We want to offer a complete left above-knee leg with a microprocessor-controlled hydraulic knee, for active people up to 125 kg who walk outdoors every day. Plan on 2,000 a year. The thigh socket is shaped to each wearer, over his size 38 silicone liner with its sealing ring. For the first build the knee centre sits 540 mm above the floor, to match the other leg, and the foot is 27 cm. Knee and calf must go inside trousers, so no more than 110 mm wide and 145 mm deep. Keep the whole leg under 5.5 kg.

The knee has to brake 100 N·m on stairs and ramps and fold to 135°. If power or electronics fail, it mustn't fold under him. When seated, he wants to swing the shin aside to change a shoe, and walking must never release it: 30 N·m of twist. It should run 120 hours at 4,000 strides a day and recharge without opening anything. Expect rain, showers and −10 to 40 °C. It has to meet ISO 10328 at level P6.

Clinics must be able to use their normal parts: 34 mm tube, four M6 screws on a 36 mm square at the socket, and the standard pyramid (16 mm across, 12 mm high, 14° undercut, on a 25 mm radius dome, four M8 set screws). They need at least 6° of tilt each way at socket and foot. Parts and assembly should stay under €5,000. We have what any prosthetics maker has: turning and milling, sheet forming, laminating, moulding, printing and an electronics bench, plus suppliers for forgings, castings, cut sheet, springs, rubber, heat treatment and coatings.

**Design reasoning**

**What a 125 kg wearer does to the leg**

Body weight is 1,225 N. I take 1.2 times that, 1,470 N, at push-off. The other cases are 100 N·m at the knee, 30 N·m of twist, and the whole weight on toe, heel or the edge of a stair. The knee has no drive: the hip swings it and oil resists. The motors only turn valves.

**Main choices**

| Question | Chosen | Alternative | Why the alternative loses |
|---|---|---|---|
| Damper | linear, 32 mm crank | 20 mm crank | At 200 bar it could hold 100 N·m only to about 79° |
| | | 45 mm crank | Stroke grows from 44 to 62 mm, too long for a calf-height barrel |
| Shin structure | milled 7075-T6 channel | cast aluminium | Its fatigue strength is too low for the estimated 165 MPa peak |
| Foot springs | hardened steel leaves | carbon laminate | Lighter, but each leaf is laid up, cured and trimmed singly; the €5,000 aim decides |
| Socket frame | one drape-formed sheet | carbon laminate | Stronger, but hours of hand work for each wearer; cost decided again, yet the sheet fails P6 and has to give way to it |

**A damper that fits in a calf**

The lower pin lies 208 mm below the knee axis, and the rod's eye sits on the crank behind it. At full extension the oil acts on a 29 mm lever: 100 N·m / 0.029 m = 3.4 kN, or 70 bar on the 25 mm piston. The lever grows to 32 mm at about 26°, then shrinks. At 90° it is 11 mm and the pressure is 186 bar.

A relief valve in each chamber opens at 200 bar, so the knee yields below 100 N·m from about 91°. The crank passes dead centre at 107°, where the wearer is already sitting.

At 200 bar the piston pushes with 20 N/mm² × 491 mm² = 9.8 kN. Each of the two needle bearings on the 12 mm axle takes half.

The 10 mm rod displaces 3.4 cm³, which moves a 26 mm accumulator piston 6.4 mm of its 12 mm. The rest is for thermal swelling and shrinking of the oil. Its spring, about 400 N, also pushes the rod out with 59 N: 1.7 N·m of extension assist on the stop.

**Two valves, and what happens when power goes**

Flexion and extension each have a rotary spool behind the barrel, turned by a 10 mm gearmotor. Opposed inlets balance the oil pressure, so a small motor is enough.

- Flexion: a torsion spring returns the spool to stance whenever the motor lets go. Its rate is 4.1 N·mm/rad. Wound 315° and then 105° more, it gives 23 to 30 N·mm. With an estimated 19 N·mm of friction, opening needs 49 N·mm. The motor gives 60 peak.
- Extension: friction only, against 30 N·mm.

In stance a 0.4 mm hole in the flexion spool lets the knee yield slowly instead of locking.

**Turning the shin aside**

A rotator sits above the knee. A button slides a flat-sided key 6 mm, out of its notch and into a round recess. The key springs back only when the foot points forward. At 30 N·m it carries 30 / 0.0143 m = 2.1 kN on about 14 mm² of flank, or 150 MPa.

**From knee to ankle**

The shin frame carries the bearings, both stops, the damper's fork and the tube clamp in one piece, so no bolted joint lies between the knee axis and the tube clamp. At 135° the head lands on an acetal plate 25 mm from the axis: 4 kN at 100 N·m.

The 34 mm tube holds a titanium receiver with a measuring neck, 27 mm outside and 21 mm inside. Body weight at the toe screws, 141 mm ahead, makes 172 N·m and 141 MPa there, a strong strain signal for the gauges. A ledge takes the weight, two lands the bending and two dowels the twist. Glue only fills and seals.

**A foot that bends without a hinge**

The 7 mm forefoot leaf narrows from 40 to 32 mm as its moment falls. With 1,225 N at the toe screws the upper bend sees 183 N·m / 309 mm³ = 590 MPa, or 610 with the bend's curvature, against about 1,000 pulsating for peened steel at 50 HRC. Push-off, 1,470 N at a 20° lean, is estimated at 640 MPa and is still to be tested. A 6 mm leaf would see 820 MPa under body weight and yield at 2.3 kN, which a hard stumble can reach. The price of the thicker one is a stiffer foot: the toe lifts about 12 mm under body weight instead of 19, and how that walks is to be tested. A 3 mm heel leaf presses on a foam wedge, and a 4 mm base leaf joins toe and heel.

**Pieces, materials and what each process asks**

| Pieces | Material | Process | Effect on the shape |
|---|---|---|---|
| Socket frame; inner socket | polycarbonate; LDPE | draped over the wearer's model | one sheet, windows and holes cut afterwards |
| Knee head, foot adapter | titanium grade 5 | forged, milled | pockets and bores open to the outside |
| Double adapter, rotator halves and ring, anchor, tube receiver | titanium grade 5 | turned, milled | round bodies, bosses only at screws |
| Shin frame | 7075-T6 | milled from plate, anodised | 10.5 mm pocket corners, 4 mm floor radii |
| Cylinder with valve block | 7075-T6 | milled, bored, honed, hard anodised | piston and spool bores cut 0.03 mm larger for the coat |
| Axle; pins, rod, spools | 100Cr6; stainless 420 | turned, hardened, ground | plain diameters on the ground surfaces |
| Foot leaves | spring steel | laser-cut, the two upper ones bent soft, hardened, peened | constant thickness, strength set by width |
| Protector; calf carrier; housing | TPU; PA6-GF30; PC-ABS | moulded | 1° draft on the housing |
| Foot shell | rubber | moulded | 1.9 mm wall strips off a one-piece core |
| Valve body, nut, cap, knob | acetal | turned | threads cut directly |

At 2,000 a year, moulds and forging dies pay; a die for the shin's deep, thin channel would still leave most of the milling.

Bought: liner, bearings, lined bushes, seals, check and relief valves, gearmotors, cell, charging coil, gauges and standard screws.

**Leads and water**

No cable runs outside. Cell and main board sit in a gasketed housing in front of the damper. Its grommets are potted, and every lead that leaves it parts at an inline plug. The motor leads have a bow that follows the rocking damper. Charging is inductive, through the calf. Frame, protector and foot shell may get wet, and the protector and shell have drains.

**Assembly and service**

1. Build the valve drive, fit it to the cylinder and fill the damper under vacuum. The accumulator spring and end cap go in last.
2. Fit tube plug, bearings and stops to the frame, then damper, head, axle and pins.
3. Add calf carrier, housing, axle caps and cell.
4. Fit the shin cover, clamp the tube and mount the foot.
5. Add rotator, knee cover, double adapter and socket. Each pyramid joint, the foot's included, is aligned and its four set screws tightened as it is joined.

Housing and damper come out whole once the covers, tube and calf carrier are off, the plugs are parted, the tube lead is freed from its potted grommet, the cable ties are cut and the damper's pins are drawn.

**Check against the brief**

| Target | Verdict |
|---|---|
| Socket over his size 38 liner | drawn so; fit and suction to be tested on the wearer, with the carbon frame |
| 125 kg wearer | missed, because the socket frame has no fatigue margin in walking; the rest is to be tested |
| ISO 10328 P6 | missed: the cyclic load puts an estimated 32 MPa in the socket struts, against about 22 that polycarbonate endures; the frame has to be laminated in carbon, with a lay-up worked out for P6, at the price of hours of hand work for each wearer |
| 100 N·m braking | the damper holds it to about 91° and yields beyond; missed by the socket frame, since it then sees an estimated 28 MPa against the 22 it endures; how long stairs can be braked before the oil reaches 85 °C, where the knee stays in stance, has to be worked out |
| 135° fold | met, with the stop at 135° and the socket as aligned here; missed by a few degrees if it is tilted further back, because it then touches the calf, which has to be flattened there by an amount to be worked out at 7° of backward tilt |
| Safe on a fault | to be tested: near the stance stop the return spring has 23 N·mm against an estimated 19 of friction; missed for a seized flexion gearbox, which only sounds a warning. A second valve in series with the flexion spool has to close on any fault, down to a fine hole that still lets the knee yield, by a spring of its own well above its friction at −10 °C; it needs room in the valve block and probably a larger cell |
| 30 N·m twist | met at the key, 150 MPa against the 830 or so at which titanium grade 5 yields; that walking never releases it is not shown: a spring of about 4 N holds the button, to be worked out against jolts and tight trousers; the grip of the tube clamp and of the slit anchor is to be tested |
| 120 h | not shown: 0.67 + 0.17 + 0.96 = 1.8 Ah of a new cell's 2 Ah leaves 0.2 Ah for the second valve; the cell has to be chosen once that valve's draw is known, and tested cold and aged |
| Recharge unopened | met by the coil in the calf: 2 Ah / 0.26 A, about 8 hours |
| 110 × 145 mm | met without the second valve, about 96 × 130 mm over kneecap and calf together; to be measured again with it |
| Knee height 540 mm, foot 27 cm | met: axis drawn at 540 mm, foot shell about 270 mm long |
| Under 5.5 kg | budget 4.3 kg; steel leaves and thick sheet bring the estimate to about 5.0 kg, before the second valve; to be weighed with it |
| 6° tilt, clinic interfaces | tilt met, 7°; M6 square and pyramid met, drawn to the brief's sizes; 34 mm tube missed: a clinic's plain one fits the clamp, but lacks the receiver with the gauges, and the knee gets no load signal. The gauges have to move into the shin frame, unless the buyer agrees to our sensor tube, which is still to be asked |
| Water, −10 to 40 °C | to be tested |
| €5,000 | not costed, pieces and hours have to be priced; steel leaves and moulded covers serve it, the carbon frame's hand work and the second valve do not |
| 2,000 a year | not shown: it means about 8 a working day, and the milling hours of shin frame, cylinder and titanium pieces have to be added up against the machines; whether the laminating shop can turn out that many carbon frames is to be checked |

One more risk: the forefoot leaf reaches its 1,550 MPa yield at 1,225 × 1,550 / 610 = 3.1 kN on the toe, two and a half times body weight. A stumble harder than that can bend it for good. The static and cyclic toe loads of P6 have still to be worked out against it; if they ask for more, the leaf has to grow again.

The model that follows still lacks four changes: the carbon socket frame, the flattened calf, the second valve and, unless the buyer agrees to our sensor tube, the gauges in the shin frame. No leg may go to a wearer until the first three are in it and tested, and the forefoot leaf has passed the toe loads of P6.

design.py (build123d, millimetres) builds the pieces and their assembly, and ends with product, the parts list, where each made piece names the folder of its shop programs. Its other words: bodies: what moves as one, the first standing still; joins: how the copies of a body hold; joints: a tree, each at 0 in the pose drawn; after: joints that move first; stops: copies that meet at the end of a range; loops: pins that close a linkage; springs: their two ends; order: each copy with the way it comes from, and how far; show: about six seconds of the product at work; stands: false if it is held, hung or bolted down; mounted: what a wall, door or bench holds; along: threaded on before the wire is fixed; tube: a soft hose that may be pinched shut; bends: pressed aside as the other moves; carries: the load of its use; yearly: how many are made in a year; spec: the ratings, loads, sizes and flows of such a product; drives: what moves each axis; harnesses: wires and cables with their ends, holds and runs, cut to length; tolerances: datums, sizes and fits that matter, by piece. Part 1 of 4:

FILE: design.py
"""Left above-knee prosthesis: suction socket, rotator, hydraulic microprocessor knee, sensor tube and spring foot.

The toes point to -x and the outer side is -y. Sizes of the knee are measured from the knee axis,
those of the damper from its lower pin, those of a pyramid joint from the centre of its dome.
"""
import math
from functools import cache

from build123d import *


def sin(degrees):
    return math.sin(math.radians(degrees))


def cos(degrees):
    return math.cos(math.radians(degrees))


def tan(degrees):
    return math.tan(math.radians(degrees))


# ---------------------------------------------------------------- skeleton
KNEE_Z = 540
FOOT_DOME_Z = 141
ROTATOR_DOME = 44
DOUBLE_SPAN = 86
FLEXION = 135
ALIGNMENT = 7
WEARER = 1225  # newtons, 125 kg
DRAFT = 1  # of the hard mouldings

# ---------------------------------------------------------------- socket
# Rows: z, front, rear, outer side, inner side, fullness in front, fullness behind, flare of the brim. SOCKET is the frame's hollow
SOCKET = ((677.5, -35, 35, -35, 35, 2, 2, 0), (683.5, -44, 41, -45, 40, 2, 2, 0), (695.5, -55, 51, -58, 47, 2.1, 2, 0), (716, -65, 61, -73, 50, 2.25, 2.1, 0),
          (745, -69.5, 70.5, -81, 49.5, 2.15, 2.1, 0), (800, -69.5, 85, -88.5, 48, 2.1, 2.2, 0), (820, -69.5, 90, -90.5, 47.5, 2.1, 2.2, 0),
          (885, -68.5, 103, -96, 46, 2.1, 2.2, 0), (899, -69, 106, -97, 46, 2.1, 2.2, 4), (920, -70, 111, -99, 45, 2.1, 2.2, 23),
          (950, -72, 117, -102, 44, 2.1, 2.2, 27), (1060, -74, 133, -113, 43, 2.1, 2.2, 27))
STRUT_RIDGE = (0, 0, 1, 2, 2, 2, 2, 1.5, 1.5, 1, 0.5, 0)  # a bead that stiffens the outer strut, row by row
MODEL_END = (668.5, -19, 22, -18, 23, 2, 2, 0, 0)  # cut off flat at the frame's floor
FRAME_HOLLOW = (MODEL_END, *((*row, ridge) for row, ridge in zip(SOCKET, STRUT_RIDGE)))
LINER = SOCKET[:7] + ((880, -68, 83, -83, 46, 2.1, 2.1, 0), (950, -67, 67, -70, 47, 2, 2, 0), (1050, -63, 49, -59, 52, 2, 2, 0))
SWELLS = ((112, 50), (266, 15))  # flare and ridge: where they lie round a section, and how far they spread
SOCKET_WALL, INNER_WALL, LINER_WALL, SEAL_HEIGHT, SEAL_SQUEEZE = 6.5, 2.3, 2.6, 2, 0.6
FLOOR_EDGE = tuple((SOCKET[0][2] + r, SOCKET[0][0] - SOCKET_WALL + z) for r, z in ((-1, -1), (12, -1), (12, 5)))  # where the sheet turns up
INNER_OUT = 0.5
INNER_IN = INNER_OUT + INNER_WALL
LINER_OUT = INNER_IN + SEAL_HEIGHT
SOCKET_LEAN = (3.4, 4, 0)
SOCKET_DRAW = (Rot(*SOCKET_LEAN) * Pos(0, 0, 1)).position
SEAL_Z = (768, 800)
LINER_TOP = Plane.XY.offset(1020).rotated((-9, -13, 0))
# Trim lines: angle from the front toward the outer side, z
TRIM_AXIS = (10, -15)
BRIM = ((270, 921), (300, 923), (325, 928), (348, 932), (5, 942), (26, 964), (48, 983), (72, 995), (95, 999), (120, 992),
        (138, 970), (155, 940), (180, 928), (210, 930), (240, 925))
FRAME_TOP = ((270, 885), (310, 889), (355, 895), (25, 901), (46, 907), (60, 916), (69, 932), (74, 954), (79, 976), (86, 987), (95, 990),
             (104, 986), (109, 971), (111, 945), (116, 923), (128, 907), (150, 888), (180, 884), (225, 886))
FRONT_WINDOW = ((310, 780), (310, 810), (316, 832), (330, 843), (357, 847), (20, 851), (44, 860), (57, 862), (66, 854), (68, 836), (66, 805),
                (60, 763), (53, 724), (44, 705), (28, 700), (6, 702), (345, 711), (327, 718), (315, 730), (311, 752))
REAR_WINDOW = ((200, 775), (197, 745), (190, 724), (178, 714), (162, 710), (142, 708), (118, 706), (104, 714), (98, 737), (99, 784),
               (103, 824), (109, 847), (119, 854), (131, 850), (150, 842), (170, 837), (185, 830), (194, 818), (199, 798))
VALVE_AT, VALVE_ROUND, VALVE_DOWN = (-43, 30, 693.5), 39, 36
VALVE_WAY = Vector(-cos(VALVE_ROUND) * cos(VALVE_DOWN), sin(VALVE_ROUND) * cos(VALVE_DOWN), -sin(VALVE_DOWN))
VALVE = Plane(VALVE_AT, x_dir=(sin(VALVE_ROUND), cos(VALVE_ROUND), 0), z_dir=VALVE_WAY)

# ---------------------------------------------------------------- protector
COVER = ((-272, -22, 25, -23, 23, 2.2, 2.4, 0), (-264, -26, 33, -27, 27, 2.2, 2.8, 0), (-244, -31, 40, -30, 30, 2.2, 3.2, 0),
         (-235, -33, 41, -31.3, 31.3, 2.2, 3.2, 0), (-225, -35.5, 37, -32.7, 32.7, 2.3, 3.2, 0),
         (-192, -43, 45, -38, 38, 2.4, 3.2, 0), (-165, -50, 54, -42, 42, 2.5, 3.2, 0),
         (-125, -55, 65, -47, 47, 2.6, 3.4, 0), (-90, -56, 60, -47, 47, 2.7, 3.2, 0), (-55, -57, 48, -45, 45, 2.9, 3, 0),
         (-15, -62, 44, -46, 46, 3, 3, 0), (6, -62, 44, -46, 46, 3, 3, 0), (17, -59, 42, -44, 44, 3, 3, 0),
         (23, -52, 37, -39, 39, 3, 3, 0), (26, -42, 29, -31, 31, 3, 3, 0))
COVER_WALL, KNEECAP_RISE, CREASE_W, CREASE_DEPTH = 2.6, 2.5, 2, 0.8
COVER_EDGE = ((22, 22, 8), (20, 3, 30), (11, -30, 40), (14, -55, 40), (36, -94, 60), (72, -120))
COVER_SEAM = ((-80, -70), (-42, -65), (-10, -57), (30, -50))
COVER_CREASES = (((-49, -2), (-49, -35), (-45, -68), (-34, -102), (-25, -140), (-26, -185), (-20, -225), (-14, -262)),
                 ((14, 12), (5, -28), (9, -60), (30, -98), (50, -115)), ((52, -126), (42, -165), (30, -203), (24, -232)),
                 ((-42, -48), (-37, -22), (-32, -2), (-24, 5), (-6, 7), (9, 9)),
                 ((4, -60), (6, -86), (17, -108), (44, -119)), ((-30, -266), (0, -266), (40, -266)))
BEAD_W, BEAD_RISE = 3.5, 1  # along the opening behind the knee
KNEECAP_HALF, KNEECAP_LIP_X, COVER_MOUTH_HALF = 25, -35, 37
KNEECAP_NOTCH = ((-50, 40), (-50, -4), (-47, -4), (-43, 12, 20), (-30, 22), (-30, 40))
SEAM_GAP, LAP = 0.8, 5
KNEEL_RIB_YS, KNEEL_RIB_ZS, FORK_W = (22, 25), (-54, 16), 2.6
BARB = ((0, -1.3), (1, -1.3), (4.5, 0.8), (0, 1.6))  # from the rear edge of an axle cap
COVER_SCREW_X, COVER_SCREW_Z, COVER_BOSS_D, COVER_BOSS_T = -16, -42, 11, 3.5  # on the inner side
CALF_PANEL = ((-26, -126, 10), (-20, -218, 10), (20, -218, 10), (26, -126, 10))
PANEL_WALL, PANEL_SCREWS, PANEL_LUG = 1.4, 33, 3
COVER_DRAIN_D, COVER_DRAINS = 5, (-35, 35)  # notches behind the tube

# ---------------------------------------------------------------- foot shell
# Rows: sole x, z; instep x, z; outer side, inner side; height of the widest line; fullness of sole and top
FOOT = ((-172, 1, -172, 30, -52, 42, .36, 4, 3.4), (-156, 0, -156, 35, -57, 44, .35, 4, 2.9), (-138, 0, -138, 41, -61, 44, .33, 4, 2.4),
        (-108, 0, -115, 51, -64, 42, .28, 4, 2.1), (-70, 0, -96, 62, -59, 36, .24, 4.4, 2.1), (-25, 2, -83, 72, -42, 32, .28, 3.8, 2.1),
        (20, 0, -76, 79, -37, 32, .3, 3.4, 2.1), (48, 0, -72, 83, -36, 32, .3, 3, 2.1), (63, 8, -70, 85, -35, 32, .32, 2.7, 2.1),
        (65, 28, -68, 88, -35, 33, .36, 2.4, 2.1), (59, 58, -64, 93, -34, 33, .44, 2.3, 2.2), (53, 90, -59, 99, -34, 35, .5, 2.3, 2.3))
SHELL_WALL, INSOLE_Z = 1.9, 4  # thin enough to strip off a one-piece core
SHELL_RIM, RIM_DEPTH, RIM_TRIM, RIM_BLEND = 6.5, 4.5, 0.5, 2
HEEL_CATCH_X, TOE_CATCH_X, TOE_CATCH_HALF, SHELL_PLAY = 44.5, -145, 12, 0.1
SHELL_CUPS, TOE_ROOM_X, TOE_ROOM_SLANT = ((-180, -140), (28, 80)), -162, 0.45
SOLE_PADS, SOLE_PAD_HALF = ((-180, -112), (12, 80)), 26  # under the ends of the base spring
# The toes are cored from below, so that they cure with the wall: x, y, length, width, depth
TOE_CORES = ((-179, 28.5, 27, 17, 20), (-178, 5.5, 25, 9, 15), (-175, -11, 19, 9, 14), (-168.5, -27, 12, 8, 12))
SHELL_DRAIN_D, SHELL_DRAINS = 6, ((-122, 0), (-10, -19))  # through the sole
ANKLE = Plane((FOOT[-1][0], 0, FOOT[-1][1]), x_dir=(0, 1, 0), z_dir=(FOOT[-1][3] - FOOT[-1][1], 0, FOOT[-1][0] - FOOT[-1][2]))
# The toes lie together, in one skin with the instep. Its rows roll round their tips, and are then drawn back and down to the toe line, and creased
TOE_ROWS = ((-194, 2, -198, 2, -44, 35, .5, 4, 4), (-192, 1.5, -203, 6, -47, 38, .5, 4, 4), (-190, 1, -205, 13, -49, 40, .45, 4, 4),
            (-188, 1, -201, 21, -50, 41, .4, 4, 4), (-184, 1, -192, 26, -51, 42, .38, 4, 4), FOOT[0])
BALL_X, CLEFT_Z, TOE_PAD_Z = -105, 5, TOE_ROWS[0][1]
TOE_PADS, TOE_LIFT = ((-220, -60), (-145, -60), (-164, -18), (-164, 60), (-220, 60)), 2.8  # flat, and clear of the floor
TOE_LINE = ((-52, 45, .66), (-46, 35, .68), (-39, 31, .7), (-31, 22, .72), (-23, 17, .74), (-15, 10, .76), (-7, 6, .78), (1, 2, .82), (9, 1, .86),
            (19, 0, 1), (28, -1, 1), (37, 2, 1), (43, 10, 1))  # y, setback, share of the height
# Clefts: y, half width, notch between the tips, depth as a share of the toes' height, x where it has run out into the instep
CLEFTS = ((14, 2, 15, .75, -134), (-3, 1.6, 6, .4, -152), (-19, 1.6, 6, .42, -154), (-35, 1.6, 6, .45, -156))
NAILS, NAIL_DEPTH = ((-192, 28, 10), (-192, 5, 7), (-187, -11, 7), (-177, -27, 6), (-165, -42, 5)), 0.6  # x, y, size

# ---------------------------------------------------------------- pyramid joints
# Turned sections are points (r, z); a third number is the radius of the arc that ends there, positive clockwise.
# Modular prosthetic pyramid: 16 across, 12 high, faces undercut 14 degrees, on a dome of radius 25; four M8 set screws
DOME_R, DOME_BASE_R, POST_R = 25, 18, 9.8
PYRAMID_W, PYRAMID_NECK, PYRAMID_H, UNDERCUT, NECK_R = 16, 12, 12, 14, 1.2


def dome_z(r):
    return math.sqrt(DOME_R ** 2 - r ** 2)


DOME_BASE, PYRAMID_ROOT = dome_z(DOME_BASE_R), dome_z(POST_R)
PYRAMID_TOP = PYRAMID_ROOT + PYRAMID_H
DOME = ((DOME_BASE_R, DOME_BASE), (POST_R, PYRAMID_ROOT, -DOME_R), (POST_R, PYRAMID_TOP - 1), (POST_R - 1, PYRAMID_TOP), (0, PYRAMID_TOP))
RECEIVER_BORE_R, SEAT_R, RECEIVER_R, LOBE_R, LOBE_W = 14, 16, 17, 22, 13
RIM, LOBE_TOP, RECEIVER_FLOOR = dome_z(SEAT_R), 33, 37.5
RECEIVER = ((RECEIVER_BORE_R, dome_z(RECEIVER_BORE_R)), (SEAT_R, RIM, DOME_R), (LOBE_R - 0.5, RIM), (LOBE_R, RIM + 0.5),
            (LOBE_R, LOBE_TOP - 2), (RECEIVER_R, LOBE_TOP))
SET_SCREW_UP, SET_SCREW_L = 5.5, 14
SET_SCREWS = [Rot(0, 0, a) * Pos(PYRAMID_NECK / 2 + SET_SCREW_UP * tan(UNDERCUT), 0, PYRAMID_ROOT + SET_SCREW_UP)
              * Rot(0, 90 + UNDERCUT, 0) * Pos(0, 0, SET_SCREW_L) for a in (0, 90, 180, 270)]
DOUBLE_HALF = RECEIVER + ((RECEIVER_R, 35), (15.5, 37), (15.5, 41), (16.5, 41))
DOUBLE = (DOUBLE_HALF + tuple((p[0], DOUBLE_SPAN - p[1]) for p in DOUBLE_HALF[:0:-1])
          + ((RECEIVER_BORE_R, DOUBLE_SPAN - dome_z(RECEIVER_BORE_R), DOME_R),))
DOUBLE_FAR_END = Pos(0, 0, DOUBLE_SPAN) * Rot(180, 0, 0)

# Threads are (diameter, pitch, from z, to z). Socket anchor: M36 x 1.5, slit, so that the pyramid is turned until the knee points ahead and is then pinched.
# Four M6 screws on the modular 36 mm square clamp the frame's floor between its flange and a plate
SOCKET_PYRAMID = ((0, 14), (14, 14), (14, 0), (17, 0), (18, 1)) + DOME
SOCKET_PYRAMID_THREAD = (36, 1.5, 0, DOME_BASE)
ANCHOR_Z, ANCHOR_H, HUB_R, HUB_H, FLANGE_R = 654.5, 16.5, 21, 9.5, 33
ANCHOR_LUG_R, ANCHOR_LUG_W, ANCHOR_RELIEF, ANCHOR_PINCH = 30, 18, 1, (24, 7, 4.3)
ANCHOR = ((18, 0), (ANCHOR_LUG_R, 0), (ANCHOR_LUG_R, HUB_H + 1), (FLANGE_R, ANCHOR_H - 3), (FLANGE_R, ANCHOR_H), (18, ANCHOR_H))
ANCHOR_THREAD = (36, 1.5, 0, ANCHOR_H)
ANCHOR_SQUARE, ANCHOR_TURN, ANCHOR_PLATE_R, ANCHOR_PLATE_HOLE, ANCHOR_PLATE_T, ANCHOR_HOLE = 36, 30, 8, 26, 5, 6.6
SOCKET_FLOOR = SOCKET[0][0] + ANCHOR_PLATE_T
ANCHOR_SCREWS = [(ANCHOR_SQUARE * sin(45) * cos(a), ANCHOR_SQUARE * sin(45) * sin(a)) for a in range(ANCHOR_TURN, 360, 90)]

# One-way suction valve, from the flat on the socket frame outward. Its knob lies flush in a dish of the cap, and is pulled to take the leg off.
# An O-ring in the face of its flange seals on the inner socket
VALVE_HOLE, VALVE_FLOOR, VALVE_LIFT, VALVE_TOP, VALVE_FLANGE = 24.25, -8, 1.5, 12.5, -SOCKET_WALL - INNER_IN
VALVE_SEAT = (*[(r, VALVE_FLANGE + z) for r, z in ((3, -1.9), (15.8, -1.9), (16.3, -1.4), (16.3, 0), (12, 0))],
              (12, 6.3), (11.3, 7), (8, 7), (8, VALVE_FLOOR + 2), (7.5, VALVE_FLOOR + 2), (7.5, VALVE_FLOOR), (3, VALVE_FLOOR))
VALVE_GROOVE, VALVE_RING = (26.5, 30.5, 1.15), (27, 1.5)
VALVE_SEAT_THREAD, VALVE_BORE_THREAD = (24, 1, 7, -2), (16, 1, 7, VALVE_FLOOR + 2)
VALVE_NUT = ((12, 0), (16.5, 0), (17, 0.5), (17, 5.5), (16.5, 6), (12, 6))
VALVE_NUT_THREAD = (24, 1, 6, 0)
VALVE_CAP = ((3, 3), (4.5, 3), (4.5, -4.5), (7.3, -4.5), (8, -3.8), (8, 5), (7.2, 5), (7.2, 7), (20, 7), (21, 8), (21, 10.5),
             (19, VALVE_TOP, -2), (13, VALVE_TOP), (9.5, 9), (5, 9), (5, 4.5), (3, 4.5))
VALVE_CAP_THREAD = (16, 1, VALVE_CAP[2][1], 5)
VALVE_DISC_D, VALVE_DISC_T, AIR_SLOT_W, AIR_SLOT_FLOOR = 13, 1, 3, -3
POPPET_NECK_R, POPPET_FACE, POPPET_BACK, KNOB_Z, KNOB_H = 1.25, VALVE_FLOOR + VALVE_DISC_T, VALVE_CAP[2][1] - VALVE_LIFT, 5.8, 6.5
POPPET = (*[(r, VALVE_FLOOR + z) for r, z in ((0, -1), (1.3, -1), (1.8, -0.5), (1.8, 0), (POPPET_NECK_R, 0))], (POPPET_NECK_R, POPPET_FACE), (6, POPPET_FACE), (6, POPPET_BACK),
          (2, POPPET_BACK), *[(r, KNOB_Z + z) for r, z in ((2, 0), (1.15, 0), (1.15, 1.5), (1.5, 1.5), (1.5, KNOB_H - 0.4), (1.1, KNOB_H), (0, KNOB_H))])
POPPET_THREAD = (3, 0.5, KNOB_Z + KNOB_H, KNOB_Z + 1.5)
KNOB = ((1.5, 0), (3, 0), (3, 4), (8, 5), (8, KNOB_H - 0.5), (7.5, KNOB_H), (1.5, KNOB_H))
KNOB_THREAD = (3, 0.5, 0, KNOB_H)
VALVE_SPRING = dict(wire=0.4, outer=8, active_coils=5, free_length=12, fitted_length=9)

# ---------------------------------------------------------------- rotator
ROTATOR_FLOOR, ROTATOR_RIM, ROTATOR_BORE_R = 48, 54.55, 21.5
ROTATOR_BASE = ((0, RECEIVER_FLOOR), (RECEIVER_BORE_R, RECEIVER_FLOOR)) + RECEIVER + (
    (RECEIVER_R, 35), (23.2, 40), (23.2, 48.5), (24, 48.5), (24, 53.85), (23.3, ROTATOR_RIM), (ROTATOR_BORE_R + 0.4, ROTATOR_RIM),
    (ROTATOR_BORE_R, ROTATOR_RIM - 0.4), (ROTATOR_BORE_R, ROTATOR_FLOOR), (0, ROTATOR_FLOOR))
ROTATOR_THREAD = (48, 1, ROTATOR_RIM, 48.5)
ROTATOR_RING = ((24, 48), (25.6, 48), (26, 48.4), (26, 59), (25, 60), (DOME_BASE_R + 0.1, 60), (DOME_BASE_R + 0.1, ROTATOR_RIM),
                (24.2, ROTATOR_RIM), (24.2, ROTATOR_RIM - 2), (24, ROTATOR_RIM - 2))
ROTATOR_RING_THREAD = (48, 1, 48, ROTATOR_RIM - 2)
RING_WRENCH_R = 22
LOCK_RECESS_R, LOCK_RECESS_TOP, LOCK_ROOF = 12.5, 13, 8.5
ROTATOR_TOP = ((0, LOCK_RECESS_TOP), (LOCK_RECESS_R, LOCK_RECESS_TOP), (LOCK_RECESS_R, 5), (21, 5), (21.45, 5.45), (21.45, 9.2), (21.15, 9.5), (DOME_BASE_R, 9.5)) + DOME
ROTATOR_WASHER = (37, 42, 1)
SLIDER_Z, SLIDER_D, SLIDER_TIP, SLIDER_L, SLIDER_BORE_END = 43, 7, -28, 33, 21  # greased; guided over twice the height of the button above it
BASE_POCKET_R, BASE_POCKET_Y, BASE_POCKET_FLOOR = 17.5, 6, 41
KEY_X, KEY_L, KEY_W, KEY_R, KEY_PLAY, BUTTON_TRAVEL = -14, 8, 6, 1.6, 0.05, 6
KEY_SEAT, KEY_SHANK_D, NOTCH_END = 2, 5, 0.4
KEY = ((0, -4.2), (2.1, -4.2), (2.48, -3.8), (2.48, 0), (4.6, 0), (4.6, 7.3), (0, 7.3))
SPIGOT_R, SPIGOT_L = 1.75, 4  # carries the button
SLIDER = ((0, 0), (SPIGOT_R - 0.3, 0), (SPIGOT_R, 0.3), (SPIGOT_R, SPIGOT_L), (3.47, SPIGOT_L), (3.47, SLIDER_L - 0.4), (3.1, SLIDER_L), (0, SLIDER_L))
SLIDER_SPRING = dict(wire=0.6, outer=6.2, active_coils=8, free_length=21, fitted_length=16)
BUTTON = ((-29.4, 41), (-29.4, 47.6), (-32.4, 47.6), (-32.4, 58), (-45, 58, 3), (-45, 53, 3))
BUTTON_W, BUTTON_EDGE_R, BUTTON_PLAY = 8, 2.6, 0.4
BUTTON_CORE = (53.5, 4, 5, 7)  # z, width, height and depth of the hollow behind its tip
NOSE = ((41, -14, 10, 7.5), (53, -20, 20, 15), (58.5, -20, 20, 15), (60.4, -20, 18, 13))  # the hood over the button: z, middle, half length, half width
COVER_FLAT_X = 27.4  # clears the damper at full flexion in any alignment
ROTATOR_COVER = ((23.35, 40), (24.2, 40), (31.5, 52, -60), (32, 54.5, -6), (32, 57), (28.5, 60.5, -3.5), (26.2, 60.5), (26.2, 47.5), (23.35, 47.5))

# ---------------------------------------------------------------- knee
CRANK, CRANK_RISE, LOWER_PIN_Z = 32, 17, -208
PIN_X, PIN_Z = CRANK * cos(CRANK_RISE), CRANK * sin(CRANK_RISE)
DAMPER_L = math.hypot(PIN_X, PIN_Z - LOWER_PIN_Z)
DAMPER_LEAN = math.degrees(math.atan2(PIN_X, PIN_Z - LOWER_PIN_Z))
HEAD_HALF, DECK_Z, NOSE_X, NOSE_Z, LUG_R, LUG_FRONT, FORK_HALF, FORK_FLOOR = 19, 15, -40, -6, 11, 24.5, 6.5, 21
CRANK_SOLE = PIN_Z - LUG_R
HEAD = ((NOSE_X, NOSE_Z, 1), (-12.5, NOSE_Z, 7.5), (-6, -12.5, 10), (8, -12.5, 11), (14, CRANK_SOLE, 7.5), (PIN_X, CRANK_SOLE), (PIN_X, DECK_Z), (-24, DECK_Z), (NOSE_X, 5, 5))
HEAD_HOLES = ((-26, 3, 9), (14, 6.7, 10))
HEAD_POCKET, HEAD_WEB = ((-36, -2.5, 3.1), (-13.5, -2.5, 3.1), (-13.5, 11.5, 3.1), (-23, 11.5, 3.1), (-36, 3.4, 3.1)), 3.5
AXLE_D, AXLE_HALF, AXLE_FLAT, AXLE_SCREW_RISE = 12, 35, 5.2, 35
AXLE_SCREW_WAY = Vector(-cos(AXLE_SCREW_RISE), 0, sin(AXLE_SCREW_RISE))
AXLE = ((0, -AXLE_HALF), (5.6, -AXLE_HALF), (5.995, 0.6 - AXLE_HALF), (5.995, AXLE_HALF - 0.6), (5.6, AXLE_HALF), (4.25, AXLE_HALF),
        (4.25, AXLE_HALF - 3), (0, AXLE_HALF - 3))
# An aluminium holder stands the magnet clear of the steel axle, for 50 to 80 mT in the angle sensor
MAGNET_D, MAGNET_T, AIR_GAP = 6, 2, 0.7
MAGNET_HOLDER = ((0, -3), (3.9, -3), (4.22, -2.6), (4.22, 1.5), (3.025, 1.5), (3.025, 0), (0, 0))
BEARING_D, BEARING_W, BEARING_Y = 18, 14, 21  # drawn-cup needle bearing HK1214 RS, its one lip toward the head
BEARING_SEAT_D = BEARING_D - 0.025  # R6, for a drawn cup in light metal
THRUST_WASHER = (12.3, 24, 1)
PIN_D, PIN_FLAT, PIN_SCREW_Y = 8, 3.4, 12.5
UPPER_PIN = ((0, -HEAD_HALF), (3.5, -HEAD_HALF), (3.985, 0.8 - HEAD_HALF), (3.985, HEAD_HALF - 0.8), (3.5, HEAD_HALF), (0, HEAD_HALF))
LOWER_PIN_D, PIVOT_SEAT, PIVOT_SEAT_D = 10, 25, 16
LOWER_PIN = ((0, -PIVOT_SEAT), (4.5, -PIVOT_SEAT), (4.985, 0.8 - PIVOT_SEAT), (4.985, PIVOT_SEAT - 0.8), (4.5, PIVOT_SEAT), (0, PIVOT_SEAT))
PIN_WASHER = (5.3, 15, 1)

# Shin frame: a channel of 7075-T6 (yield 480 MPa, 200 pulsating), open behind. It carries 145 MPa at a push-off of 1.2 times the wearer's weight,
# 125 with 100 N m on the flexion stop and 165 at 200 bar. The bridge of the stops, the damper's fork and the tube clamp are part of it
FRAME_FRONT, FRAME_REAR, FRAME_SHOULDER, FRAME_FOOT, FRAME_WALL, FRAME_EDGE_R = -40.5, 21, -231, -267, 3, 8
CHEEK_Y, BOSS_Y, CHEEK_FOOT, TAPER_Z, FRAME_TAPER, CHIN_Z = 36, 20.1, -13, -50, 3.6, -168
CLAMP_R, CLAMP_LUG_R, CLAMP_LUG_W, CLAMP_BLEND, CLAMP_BORE = 20.5, 26.5, 20, 7.5, 34.04  # for the 34 mm prosthetic tube
FRAME = ((FRAME_FRONT, -7, 5), (-30, 3.5, 8), (16.3, 20.3, 13.5), (10, -27, 60), (10, -125, 200), (FRAME_REAR, -195, 60), (FRAME_REAR, -241, 11), (CLAMP_LUG_R, -248, 3),
         (CLAMP_LUG_R, FRAME_FOOT + 5, 3), (FRAME_REAR, FRAME_FOOT), (-FRAME_REAR, FRAME_FOOT), (-FRAME_REAR, -219, 20), (FRAME_FRONT, CHIN_Z + 6))
FRAME_BEVEL = ((-38, -150), (-15, FRAME_SHOULDER))  # where the bevel of the lower front edges meets the sides
BRIDGE_REAR, BRIDGE_TOP, BRIDGE_BOTTOM, BRIDGE_BLEND = -16, -8, -20, 2
PIVOT_HALF, ROOF_TOP, ROOF_FOOT, FORK_R = 9, -220, -225, 5.2
LOWER_BUSH_L = 15  # longer than its eye, so that only the bush meets the fork
PIVOT_TOP, PIVOT_FORK_HALF = LOWER_PIN_Z + PIVOT_HALF, LOWER_BUSH_L / 2 + 0.2
# Pockets between the side walls: top, bottom, floor, the way they open, the wall that they leave
FRAME_POCKETS = ((CHIN_Z, ROOF_TOP, -PIVOT_HALF, -1, 5), (CHEEK_FOOT, ROOF_TOP, PIVOT_HALF, 1, FRAME_WALL), (CHEEK_FOOT, PIVOT_TOP, -18, 1, FRAME_WALL),
                 (BRIDGE_BOTTOM, -180, -33, 1, FRAME_WALL), (BRIDGE_BOTTOM, -150, -37.5, 1, FRAME_WALL))
POCKET_R, FLOOR_R = 10.5, 4
PINCH_X, PINCH_Z, PINCH_SEAT, SLIT, SLIT_END, SLIT_END_D, RELIEF_X = 21.5, -255.5, 6, 2, -238, 6, 4
# The crank lands on the flexion stop 25 from the axle: 4 kN at 100 N m, 18 MPa in the acetal
STOP_T, STOP_W, STOP_H, STOP_ARM, STOP_SCREWS = 3, 36, 13, 26, ((-12, -1), (12, -1))
STOP_FACE = Vector(sin(FLEXION), 0, cos(FLEXION))
STOP_SEAT = Plane(Vector(cos(FLEXION), 0, -sin(FLEXION)) * STOP_ARM + STOP_FACE * (CRANK_SOLE - STOP_T), x_dir=(0, 1, 0), z_dir=STOP_FACE)
# The extension pad, 90 Shore A, stands 2 proud of its rebate and gives 0.5 at push-off, so the head never meets the bridge
PAD_X, PAD_SIZE, PAD_T, PAD_PLAY = -31, (16, 35, 3.2), 3, 0.3
CAP_R, CAP_TAIL, CAP_TAIL_R, CAP_T, CAP_SCREW_SEAT, LEAD_X = 13, -23.5, 5, 5.5, 3.2, -16.5
CAP_CORING = ((9.2, 0), (11.2, 0), (11, 3.6), (9.4, 3.6))
SENSOR_D, SENSOR_T, SENSOR_Y, LEAD_HOLE, LEAD_GROMMET_L = 14, 2.6, AXLE_HALF + MAGNET_T + AIR_GAP, 5.5, 4.5
LEAD_WELL_D, LEAD_WELL_Y, LEAD_WELL_END, WELL_SPOT_D, WELL_SPOT_Z = 8, 27.5, -30, 10, 6.3
TIE_X, TIE_Z, TIE_HOLE = -14, -136, 3  # like every hole in the side walls, near their neutral line
TIE_XS = (TIE_X - TIE_HOLE, TIE_X + TIE_HOLE)
COIL_Z, COIL_X, COIL_LEAN = -172, 39, 18
COIL_PAD = Plane((COIL_X, 0, COIL_Z), x_dir=(0, 1, 0), z_dir=(cos(COIL_LEAN), 0, -sin(COIL_LEAN)))
COIL_D, COIL_T, COIL_CAP_T, CHARGER_SEAT = 28, 3.5, 5.5, (3, 30, 0.4)
SINK_M3, SINK_M4, SINK_M6 = 6.72, 8.96, 13.44  # heads of ISO 10642
COIL_SCREWS, COIL_LEAD, COIL_LEAD_HOLE = 21, (-11, 0), 4
# Calf carrier: a nylon saddle behind the frame, for the charging coil and the protector
CARRIER_ENDS, CARRIER_WALL, CARRIER_EDGE_R, CARRIER_WINDOW = (39, -43), 2.2, 4, ((4.3, 19), (-37, -18))
CARRIER_SCREWS, CARRIER_EAR_R = ((-8, -150), (-3, -184)), 5
INSERT_D, INSERT_L, INSERT_BOSS_D = 4, 4, 8
INSERTS = (PANEL_SCREWS, COIL_SCREWS, -COIL_SCREWS, -PANEL_SCREWS)

# The tube's top end slides over a sealed plug in the roof of the clamp, and bears on its flange. The lead's hole in the roof is potted flush
TUBE_D, TUBE_Z, TUBE_STOP = 34, 186, ROOF_FOOT - 1.5
TUBE_PLUG = tuple((r, TUBE_STOP + z) for r, z in (
    (0, -0.5), (12.6, -0.5), (12.6, -7), (14.4, -7), (14.95, -6), (14.95, -4.5), (13.8, -4.5), (13.8, -2.5), (14.95, -2.5), (14.95, 0), (16.9, 0), (16.9, 1.1), (16.5, 1.5), (0, 1.5)))
TUBE_LEAD, TUBE_GROMMET_HOLE, ROOF_HOLE = (-7.5, 0, ROOF_FOOT - 1), 8, 10
SENSOR_SHOULDER, SENSOR_TOP, SENSOR_BORE_R, BOARD_LEDGE_R, GAUGE_Z = 42.5, 104, 10.5, 12.5, 53
TUBE_L, TUBE_LEDGE = KNEE_Z + TUBE_STOP - TUBE_Z, FOOT_DOME_Z + SENSOR_TOP - TUBE_Z
TUBE = ((15.4, 0), (17, 0), (17, TUBE_L - 0.8), (16.6, TUBE_L), (15.5, TUBE_L), (15, TUBE_L - 1.4), (15, TUBE_LEDGE + 5), (13.5, TUBE_LEDGE + 2),
        (13.5, TUBE_LEDGE), (15, TUBE_LEDGE), (15, 0.4))
TICKS = [(10 + 5 * k, 0.15 if k % 2 else 0.35) for k in range(15)]
# Above its measuring neck the receiver bears in the tube on metal: its end on a ledge for the weight, two lands for bending (35 MPa at push-off),
# and two dowels on the inner side for twist and pull (125 MPa at 30 N m). Glue fills the recess between the lands
LAND_R, GLUE_R, DOWEL_D, DOWEL_SEAT_D, DOWEL_L, DOWEL_ZS = 14.99, 14.9, 4, 3.98, 8, (77, 91)
TUBE_RECEIVER = ((0, RECEIVER_FLOOR), (RECEIVER_BORE_R, RECEIVER_FLOOR)) + RECEIVER + (
    (RECEIVER_R, SENSOR_SHOULDER), (13.5, SENSOR_SHOULDER), (13.5, 64), (LAND_R, 64), (LAND_R, 70), (GLUE_R, 70), (GLUE_R, 97.5), (LAND_R, 97.5),
    (LAND_R, SENSOR_TOP - 0.6), (14.6, SENSOR_TOP), (13.5, SENSOR_TOP),
    (13.5, SENSOR_TOP - 2), (BOARD_LEDGE_R, SENSOR_TOP - 2), (BOARD_LEDGE_R, 74), (SENSOR_BORE_R, 65), (SENSOR_BORE_R, 41), (0, 41))
TUBE_SEAL = (27, 34, 3)

# ---------------------------------------------------------------- damper
# Each chamber empties sideways through its throttle into a gallery at the accumulator's 7.5 to 16 bar, so the ends and seals of the spools see no more.
# Two check valves refill each chamber. 100 N m at the knee make 65 to 80 bar up to 60 degrees and 185 bar at 90. The crank passes dead centre at 107,
# where the wearer sits or kneels; on the way there a relief valve in each chamber lets the knee yield at 200 bar.
BORE_D, ROD_D, ACCUMULATOR_D, RATED_BAR = 25, 10, 26, 200
BARREL_R, BARREL_TOP, BORE_FLOOR, SUMP_FOOT, SUMP_ROOF = 15.5, 160, 84, 17, 71
MOUTH_D, MOUTH_Z, LEAD_IN = 26, 137.2, 30  # the piston's seal clears the upper ports on its way in
VALVE_R, VALVE_SPREAD, SPOOL_D, SPOOL_BORE_TOP = 22.5, 30, 6, 91.5
VALVE_X, VALVE_Y = VALVE_R * cos(VALVE_SPREAD), VALVE_R * sin(VALVE_SPREAD)
HARD_COAT, HONE_STOCK = 0.03, 0.06  # half of the coat grows outward, so the bores of piston and spools are cut larger by its thickness
BARE_BORE_D = BORE_D + HARD_COAT
# 3 mm of metal or more stand between a spool's bore and every plug or pressed-in valve
BLOCK_FOOT, BLOCK_STEP, BLOCK_TOP, BLOCK_REAR, BLOCK_LAND, BLOCK_CHAMFER = 65, 94, 145, 30.5, 25.5, 2
BLOCK_HALF, BLOCK_CORNER, BLOCK_FLARE = 21.5, 32.5, 20
BLOCK_PLAN = ((-BARREL_R * sin(BLOCK_FLARE), BARREL_R * cos(BLOCK_FLARE)), ((BLOCK_HALF * cos(BLOCK_FLARE) - BARREL_R) / sin(BLOCK_FLARE), BLOCK_HALF),
              ((BLOCK_CORNER - BLOCK_HALF * sin(VALVE_SPREAD)) / cos(VALVE_SPREAD), BLOCK_HALF),
              (BLOCK_REAR, (BLOCK_CORNER - BLOCK_REAR * cos(VALVE_SPREAD)) / sin(VALVE_SPREAD)))
BLOCK = ((0, BLOCK_STEP), (BLOCK_LAND, BLOCK_STEP), (BLOCK_LAND, BLOCK_TOP - BLOCK_CHAMFER), (BLOCK_LAND - BLOCK_CHAMFER, BLOCK_TOP), (0, BLOCK_TOP))
BARREL_THREAD, SUMP_THREAD = (28, 1, BARREL_TOP, 153), (28, 1, SUMP_FOOT, 26)
# Cones that lead a seal into a bore 1 smaller: z, way in, bore
SEAL_CONES = ((BARREL_THREAD[3] - 2, -1, MOUTH_D), (MOUTH_Z, -1, BORE_D), (SUMP_THREAD[3] + 2, 1, ACCUMULATOR_D))
GALLERY_Z, THROTTLE_Z, THROTTLE_D, UPPER_PORT_Z, PASSAGE_D, GALLERY_D = 74, 86.5, 3.8, 139.6, 3.3, 4
RISER_D, RISER_STEP, RISER_YS, PLUG_D, TOP_PLUG_D = 5.8, 123, (0, -9, 9), 4, 6
RISER_FEET = (GALLERY_Z, SPOOL_BORE_TOP, SPOOL_BORE_TOP)
FILL_X, FILL_SEAT_D, FILL_THREAD_L, FILL_WASHER = 29, 10, 6.5, (5.2, 9, 1)
CHECK_D, CHECK_L, RELIEF_L = 5.5, 7.3, 10
CHECK_SEAT_D, REAM_RUNOUT = CHECK_D - 0.02, 0.7  # the seats stay bare of the coat
# Pressed-in valves of each chamber, two checks and a relief: x, y, z, length
LOWER_VALVES = [(x, y, BORE_FLOOR - length, length) for x, y, length in ((-3.75, 0, CHECK_L), (3.75, 0, CHECK_L), (0, 7, RELIEF_L))]
UPPER_VALVES = [(VALVE_X, y, z, length) for y, z, length in zip(RISER_YS, (77.1, 112, 112), (CHECK_L, CHECK_L, RELIEF_L))]
GALLERY_L = FILL_X - LOWER_VALVES[0][0]
# Cross drillings, each shut by a plug: mouth, way in, diameter, depth. The last two open into both sides of a spool's bore
PASSAGES = (((VALVE_X, -BLOCK_HALF, GALLERY_Z), (0, 1, 0), PASSAGE_D, BLOCK_HALF + VALVE_Y),
            ((BLOCK_CORNER * cos(VALVE_SPREAD), -BLOCK_CORNER * sin(VALVE_SPREAD), THROTTLE_Z), (-cos(VALVE_SPREAD), sin(VALVE_SPREAD), 0), THROTTLE_D, BLOCK_CORNER - 11),
            ((VALVE_X, BLOCK_HALF, THROTTLE_Z), (0, -1, 0), THROTTLE_D, BLOCK_HALF))
# Upper ports, drilled at 45 degrees through the barrel's mouth into the risers: start, end
UPPER_PORTS = [[Vector(VALVE_X, y).normalized() * r + Vector(0, 0, UPPER_PORT_Z + MOUTH_D / 2 - r) for r in (11, math.hypot(VALVE_X, y))] for y in RISER_YS]
PROBE_AT, PROBE_D, PROBE_L = (8.5, -16, BLOCK_FOOT - 3), 3, 15  # a thermistor in the block reads the oil beside the flexion throttle
# The guide holds, from below, a U-cup (groove 10 x 14 x 4) behind a land 0.08 over the rod, a bush, and a wiper (groove 10 x 14 x 2.6) under a lip
GUIDE_TOP, GUIDE_WRENCH_R, ROD_SEAL_Z, ROD_BUSH_Z, WIPER_Z = 163, 11, 150, 151.3, 159.3
GUIDE = ((5.025, 145), (12.5, 145), (12.96, 145.8), (12.96, 147.2), (11.8, 147.2), (11.8, 150.3), (12.96, 150.3), (12.96, 153.3), (13.3, 153.3), (14, 154), (14, 158),
         (13.2, 158), (13.2, BARREL_TOP), (BARREL_R, BARREL_TOP), (BARREL_R, 162), (14.5, GUIDE_TOP), (6.2, GUIDE_TOP), (6.2, WIPER_Z + 2.6), (7.02, WIPER_Z + 2.6),
         (7.02, WIPER_Z), (6, WIPER_Z), (6, ROD_BUSH_Z), (5.025, ROD_BUSH_Z), (5.025, ROD_SEAL_Z), (7, ROD_SEAL_Z), (7, ROD_SEAL_Z - 4), (5.025, ROD_SEAL_Z - 4))
GUIDE_THREAD = (28, 1, 153.3, 158)
BACK_UP_RING = (23.6, MOUTH_D, 1)  # on the dry side of the guide's O-ring, which sees up to 200 bar
ROD_SEAL = ((5.05, 0), (4.75, -3.5), (5.5, -3.5), (6, -1.8), (6.5, -3.5), (7.25, -3.5), (6.95, 0))
WIPER = ((5.4, 0), (7.1, 0), (7.1, 2.6), (6.1, 2.6), (5.4, 3.7), (4.8, 3.7))
PISTON_FOOT, PISTON_TOP, PISTON_GROOVE_R, PISTON_WRENCH_R = 131, 141, 10.05, 7
PISTON = ((4, PISTON_FOOT), (12.1, PISTON_FOOT), (12.47, 131.5), (12.47, 133.2), (PISTON_GROOVE_R, 133.2), (PISTON_GROOVE_R, 135.4), (12.47, 135.4), (12.47, 137.4),
          (8, 138.4), (8, PISTON_TOP), (4, PISTON_TOP))  # groove to ISO 7425-1
PISTON_THREAD = (8, 1, PISTON_TOP, PISTON_FOOT)
GLIDE_RING = (23.2, BARE_BORE_D, 2)
# Rod and eye are one piece, hardened and tempered to 34 HRC (yield 850 MPa). 200 bar pull 8.25 kN: 240 MPa in the thread's undercut, 105 in rod and eye
EYE_R, LOWER_EYE_R, EYE_HALF, BUSH_D, LOWER_BUSH_D, ROD_R, ROD_HRC = 9, 10, 6.3, 10, 12, 4.985, 34
ROD = ((0, PISTON_FOOT), (3.3, PISTON_FOOT), (4, 131.7), (4, 139), (3.32, 139), (3.32, PISTON_TOP), (ROD_R, PISTON_TOP), (ROD_R, DAMPER_L - 11),
       (5.2, DAMPER_L - 10), (5.2, DAMPER_L - 8.8), (6.1, DAMPER_L - math.sqrt(EYE_R ** 2 - 6.1 ** 2), 3.1), (EYE_R, DAMPER_L, -EYE_R), (0, DAMPER_L + EYE_R, -EYE_R))
ROD_THREAD = (8, 1, PISTON_FOOT, 139)
# The end cap is turned until its eye lies square to the valve block, and is held there by a lock nut. Sealant in its thread keeps the spring dry
END_CAP_SHOULDER, SPRING_SEAT, SPRING_POCKET_R, ACCUMULATOR_STOP = 11, 16, 10.5, 47
END_CAP = ((0, -LOWER_EYE_R), (LOWER_EYE_R, 0, -LOWER_EYE_R), (LOWER_EYE_R, END_CAP_SHOULDER), (14, END_CAP_SHOULDER), (14, 24.3), (13.3, 25), (12, 25),
           (12, ACCUMULATOR_STOP - 0.3), (11.7, ACCUMULATOR_STOP), (SPRING_POCKET_R, ACCUMULATOR_STOP), (SPRING_POCKET_R, SPRING_SEAT), (0, SPRING_SEAT))
END_CAP_THREAD = (28, 1, 25, END_CAP_SHOULDER)
CAP_NUT_H, CAP_NUT_SLOT_W, CAP_NUT_SLOT_DEPTH = 5, 3, 1.2
CAP_NUT = ((14, 0), (BARREL_R - 0.3, 0), (BARREL_R, 0.3), (BARREL_R, CAP_NUT_H), (14, CAP_NUT_H))
CAP_NUT_THREAD = (28, 1, 0, CAP_NUT_H)
ACCUMULATOR = ((0, 67), (SPRING_POCKET_R, 67), (SPRING_POCKET_R, 57), (12.6, 57), (12.96, 57.5), (12.96, 64.5), (11.35, 64.5), (11.35, 67), (12.96, 67), (12.96, 68.5),
               (12.6, 69), (0, 69))
SETTING_BOSS_D, SETTING_THREAD_L = 6.5, 6  # an M3 rod holds the accumulator's piston 2 off its roof while the damper is filled at 20 C
ACCUMULATOR_TRAVEL = [ACCUMULATOR_STOP - ACCUMULATOR[2][1], SUMP_ROOF - ACCUMULATOR[-1][1]]  # 6.4 for the rod, the rest for oil from -20 to 100 C
# The accumulator's spring is the extension assist: its 400 to 690 N push the rod out with 59 to 101 N, three times the drag of the seals or more.
# That is 1.7 N m on the extension stop and 2.5 N m at 45 degrees, and next to none in sitting
ACCUMULATOR_SPRING = dict(wire=3.6, outer=20.5, active_coils=8, free_length=60, fitted_length=ACCUMULATOR[0][1] - SPRING_SEAT)
PLATE_FOOT, PLATE_FLOOR, PLATE_SCREW_X, PLATE_SCREW_Y = 47.5, 50.5, 26.5, 5
PLATE = ((12.5, -20, 2), (25, -20), (29.5, -12), (29.5, 12), (25, 20), (12.5, 20, 2))
MOTOR_D, MOTOR_L, MOTOR_SHAFT_D, MOTOR_SHAFT_L, MOTOR_FLAT, MOTOR_COVER_H, MOTOR_COVER_WALL = 10, 36, 2, 10, 0.8, 39.5, 1
MOTOR_NOSE, MOTOR_LEAD_Z = (6, 0.5, 0, PLATE_FLOOR - PLATE_FOOT), PLATE_FOOT - MOTOR_L - 0.9
# A spool has two opposed inlets, and a groove that feeds the far one, so the oil does not press it sideways. The inlets shut 65 degrees from open,
# and a tapering V behind each meters the stance from there until the knee is blocked. The cut-out to the gallery stays open.
# At the stop beyond, a fine hole in the flexion spool gives a fixed stance resistance: the knee yields by 45 degrees a second under 100 N m
VALVE_TURN, VALVE_BLOCKED, VALVE_OVERRUN, INLET_D, INLET_Z, METER_LAG, METER_DEPTH, METER_ANGLE = 105, 92, 10, 2.6, 87.1, 20, 0.45, 60
BLEED_D, BLEED_LAG = 0.4, 137
SPOOL_FOOT, SPOOL_R, SPOOL_SEAL_R, BALANCE_R, SPOOL_HRC = 61.2, 2.99, 2.15, 2.4, 52  # the O-ring is of 60 Shore A and squeezed 15%, to turn lightly
SPOOL = ((0, SPOOL_FOOT), (1.8, SPOOL_FOOT), (2, 61.4), (2, 65), (2.96, 65.5), (2.96, 67.5), (SPOOL_SEAL_R, 67.5), (SPOOL_SEAL_R, 68.8), (SPOOL_R, 68.8),
         (SPOOL_R, 84.2), (BALANCE_R, 84.2), (BALANCE_R, 85.3), (SPOOL_R, 85.3), (SPOOL_R, 89.6), (2.85, 89.8), (1.6, 89.8), (1.6, 71.5), (0, 71.5))
# Where feed and gallery lie round each spool, turned on with it as far as it rests from open
FLEXION_PORTS, EXTENSION_PORTS = (VALVE_TURN - VALVE_SPREAD, VALVE_TURN + 90), (90, 270)

VALVE_RANGES = ([-VALVE_TURN, 0], [0, VALVE_TURN])
# A dog is clamped on each motor shaft, over a thrust bearing. The spool's tail floats in it, and is driven by a pin that also meets the plate's stop
SPOOL_BEARING = (MOTOR_SHAFT_D, 6, 3)
DOG = ((1.01, 53.5), (3.7, 53.5), (4, 53.8), (4, 64.6), (2.3, 64.6), (2.3, SPOOL_FOOT), (1.01, SPOOL_FOOT))
DOG_SCREW_Z, STOP_PIN_D, STOP_PIN_HOLE, STOP_PIN_L, STOP_PIN_Z, STOP_PIN_PLAY = 55.7, 1.5, 1.55, 8, 63.8, 0.03
STOP_PIN_FOOT = Vector(-SPOOL[2][0], 0, STOP_PIN_Z)
WELL_D, SECTOR_R, SECTOR_FLOOR, KEY_HOLE_D = 11, 7.2, 62, 2.2
# A torsion spring round the flexion dog turns that spool to its stop in 0.1 s whenever the motor lets go.
# Its hook lies in the dog's slot, shut in by the stop pin above it
RETURN_WIRE, RETURN_R, RETURN_TURNS, RETURN_PITCH, RETURN_LEG, RETURN_PRELOAD, RETURN_HOLE = 0.65, 4.65, 15, 0.73, 2.2, 315, 1
RETURN_KNEE = (STOP_PIN_D + RETURN_WIRE) / 2
HOOK_R, HOOK_L, HOOK_LAG = 1, 1.1, 20  # the last turn ends short of the slot by this angle
RETURN_WRAP = 360 * RETURN_TURNS - HOOK_LAG
HOOK_Z = RETURN_KNEE + RETURN_WRAP / 360 * RETURN_PITCH
RETURN_TIPS = ((RETURN_R, RETURN_KNEE, -RETURN_LEG), ((RETURN_R - HOOK_R) * cos(HOOK_LAG) - HOOK_L, (RETURN_R - HOOK_R) * sin(HOOK_LAG) - HOOK_R, HOOK_Z))

# ---------------------------------------------------------------- electronics
BOX_REAR, BOX_RIM, BOX_SEAT, BOX_HALF, BOX_TOP, BOX_BOTTOM, BOX_WALL = -30.5, -43.5, FRAME_FRONT, 20, -21, -148, 2
BOX_FLOOR, BOX_CORNER_RS = BOX_REAR - 1.5, (0.7, 1.5)
GASKET_FREE, GASKET_T, LID_T, EAR_W, COLLAR_D = 2, 1.35, 1.5, 10, 4
LID_X = BOX_RIM - GASKET_T - LID_T
WINDOW = ((BOX_HALF + 1.2, BOX_TOP + 0.5, 3.5), (BOX_HALF + 1.2, BOX_BOTTOM, 8), (13, -160, 3.5), (4.5, -160, 3.5), (4.5, BOX_BOTTOM - 3, 3))  # one half; the leads pass beside its tongue
WINDOW_DEPTH, EAR_ZS = 8, (-14.5, -156)
LID_POSTS = ((-16, -78), (16, -78))
BOARD_X, BOARD_Z, BOARD_W, BOARD_L, BOARD_T = -37, -114, 34, 46, 1.2
BOARD_HOLES = ((-13.5, 19.5), (13.5, -12))
BOARD = Plane((BOARD_X, 0, BOARD_Z), x_dir=(0, -1, 0), z_dir=(-1, 0, 0))
BUZZER = (-11.6, -10.4)
SOUND_HOLE = BOARD.from_local_coords((*BUZZER, BOARD_X - LID_X))
CELL_SIZE, CELL_Z = (10.5, 34, 50), -49
GROMMET_X, GROMMET_HOLE, GROMMET_LIP = -38.5, 4.5, 0.55
GROMMETS = (((GROMMET_X, -9, BOX_BOTTOM + 1), (0, 0, 1)), ((GROMMET_X, 9, BOX_BOTTOM + 1), (0, 0, 1)), ((GROMMET_X + 3, BOX_HALF - 1, -85), (0, 1, 0)))
GAUGE_BOARD_D = 26.6
# Nets of each lead, in the order of its pins
BATTERY_NETS, ANGLE_NETS, COIL_NETS, TUBE_NETS = ("BAT", "GND", "NTC"), ("+3V0", "SIN", "COS", "GND"), ("COIL_A", "COIL_B"), ("+3V0", "SDA", "SCL", "GND")
MOTOR_NETS = [(f"{m}_M1", f"{m}_M2", "+3V0", f"{m}_A", f"{m}_B", "GND") for m in ("FLEX", "EXT")]
OIL_NETS = ("OIL", "GND")
GAUGE_NETS = [("+3V0", f"{gauge}_N", f"{gauge}_P", "GND") for gauge in ("FRONT", "REAR")]

# ---------------------------------------------------------------- foot
ADAPTER_TOP, ADAPTER_FOOT, ADAPTER_HALF, ADAPTER_R, SPRING_X, SPRING_TOP = FOOT_DOME_Z + DECK_Z, 102, 19, 22.5, 8.5, 150
ADAPTER_FRONT = ((-17, 147), (-4, ADAPTER_FOOT))
ADAPTER = ((-20, ADAPTER_TOP), (-20, 152), *ADAPTER_FRONT, (SPRING_X, ADAPTER_FOOT, 3), (SPRING_X, SPRING_TOP + 2), (19.5, SPRING_TOP + 2), (19.5, ADAPTER_TOP))
ADAPTER_STEP, ADAPTER_WAIST = ((-24, 132), (20, 154), (20, 95), (-24, 95)), 16.5
ADAPTER_BORE_D, ADAPTER_BORE_Y, ADAPTER_BORES = 8, 10.7, ((112, 11.5), (121.5, 14.5), (131, 17.5), (140.5, 19.5))  # z and depth, for lightness
BOLT_ZS, BOLT_HOLE = (141, 121), 8.5
CLAMP_PLATE = (24, 36, 3)
REAR_CAP_X, REAR_CAP_W, REAR_CAP_FOOT, REAR_CAP_ROOM, REAR_CAP_WALL = 33, 32, 99, 19, 3
SHIM_W, SHIM_T = 28, 0.5  # a polyester shim on each side of the forefoot spring keeps it from fretting
# Leaves from the top down: a length is a straight, (inner radius, angle) a bend, positive toward the toes
# All three springs are hardened to 50 HRC (yield 1550 MPa, 1000 pulsating once peened). The forefoot spring narrows as its moment falls.
# The wearer's weight makes 610 MPa in it, and lifts the toe by 12 and 6 degrees; push-off makes 640 MPa and 8 degrees.
# On the heel it makes 650 MPa, and sinks 3.5 in the spring and 8 in the wedge. On the edge of a stair the base spring bridges toe and heel
LEAF_HRC = 50
BASE_T, FORE_T, HEEL_T = 4, 7, 3
FLEXURE_AT, FLEXURE = (-33, 0, 48), [-6, 10]  # the centre about which the leaf turns the sole, from heel strike to push-off
FORE_R, FORE_BEND, FORE_STEM, FORE_TOE = 68, 72, 46, 23
FORE_SLOPE = (SPRING_TOP - FORE_STEM - INSOLE_Z - BASE_T - FORE_T / 2 - (FORE_R + FORE_T / 2)) / cos(FORE_BEND)
FORE_LEAF = (FORE_STEM, (FORE_R, FORE_BEND), FORE_SLOPE, (FORE_R, 90 - FORE_BEND), FORE_TOE)
FORE_TOP_W, FORE_W, FORE_WAIST_W = 28, 40, 32
FORE_TOE_W, FORE_SPLIT, FORE_TIP_R = 44, 26, 4
FORE_CROTCH = ((28, -3.8, 4), (28, 3.8, 4))
HEEL_LEAF = (FORE_STEM, (FORE_R + FORE_T + 2, 29), 2, (18, -103), 27)
HEEL_W = 32
BASE_SIDE = ((-158, 24, 10), (-124, 24, 6), (-112, 10, 20), (2, 10, 20), (13, 13, 20), (51, 13, 10))
BASE = (*[(x, -y, r) for x, y, r in BASE_SIDE], *BASE_SIDE[::-1])
TOE_SCREW_BACK, TOE_SCREW_Y, TOE_HOLE, WEDGE_W = 6, (FORE_TOE_W + FORE_SPLIT) / 4, 4.5, 25

# ---------------------------------------------------------------- sculpted bodies

def even(rows, count):
    """Rows at even steps, on curves through the given ones that never overshoot them."""
    steps = [math.hypot(b[0] - a[0], max(abs(v - u) for u, v in zip(a[1:], b[1:]))) for a, b in zip(rows, rows[1:])]
    rates = [[(v - u) / h for u, v in zip(a, b)] for a, b, h in zip(rows, rows[1:], steps)]
    slopes = [rates[0], *([2 * p * q / (p + q) if p * q > 0 else 0 for p, q in zip(a, b)] for a, b in zip(rates, rates[1:])), rates[-1]]
    out = []
    for i in range(count):
        s, k = i * sum(steps) / (count - 1), 0
        while k < len(steps) - 1 and s > steps[k]:
            s, k = s - steps[k], k + 1
        t, h = s / steps[k], steps[k]
        out.append([(1 + 2 * t) * (1 - t) ** 2 * a + t * (1 - t) ** 2 * h * p + t * t * (3 - 2 * t) * b + t * t * (t - 1) * h * q
                    for a, b, p, q in zip(rows[k], rows[k + 1], slopes[k], slopes[k + 1])])
    return out


def oval(n_low, n_high, first, count=32):
    """Points round a unit oval from the angle first. Fullness of its two ends: 2 an ellipse, 4 nearly square."""
    for k in range(count):
        angle = first + 360 * k / count
        c, s = cos(angle), sin(angle)
        n = n_high if c > 0 else n_low
        r = (abs(c) ** n + abs(s) ** n) ** (-1 / n)
        yield r * c, r * s, angle % 360


def skin(rings, wall, open_end=False):
    """The solid through rings of points, or the one that lies a wall further in. Its two ends are flat."""
    wires = []
    for i, ring in enumerate(rings):
        below, above = rings[max(i - 1, 0)], rings[min(i + 1, len(rings) - 1)]
        points = [p - (ring[(k + 1) % len(ring)] - ring[k - 1]).cross(above[k] - below[k]).normalized() * wall for k, p in enumerate(ring)]
        if i in (0, len(rings) - 1):
            up = (ring[len(ring) // 4] - ring[0]).cross(ring[len(ring) // 2] - ring[0]).normalized()
            rise = wall if i == 0 else wall / 4 if open_end else -wall
            points = [p + up * (rise - (p - ring[0]).dot(up)) for p in points]
        wires.append(Wire([Edge.make_spline(points, periodic=True, parameters=list(range(len(points) + 1)))]))
    return Solid.make_loft(wires)


@cache
def body(rows, wall=0):
    """A smooth upright solid through level sections."""
    rings = []
    for z, x0, x1, y0, y1, n_front, n_rear, *swells in even(rows, 36):
        lips = [(u, v, sum(rise * math.exp(-((angle - at) / spread) ** 4) for rise, (at, spread) in zip(swells, SWELLS))) for u, v, angle in oval(n_front, n_rear, 45)]
        rings.append([Vector((x0 + x1) / 2 + u * ((x1 - x0) / 2 + lip), (y0 + y1) / 2 + v * ((y1 - y0) / 2 + lip), z) for u, v, lip in lips])
    return skin(rings, wall)
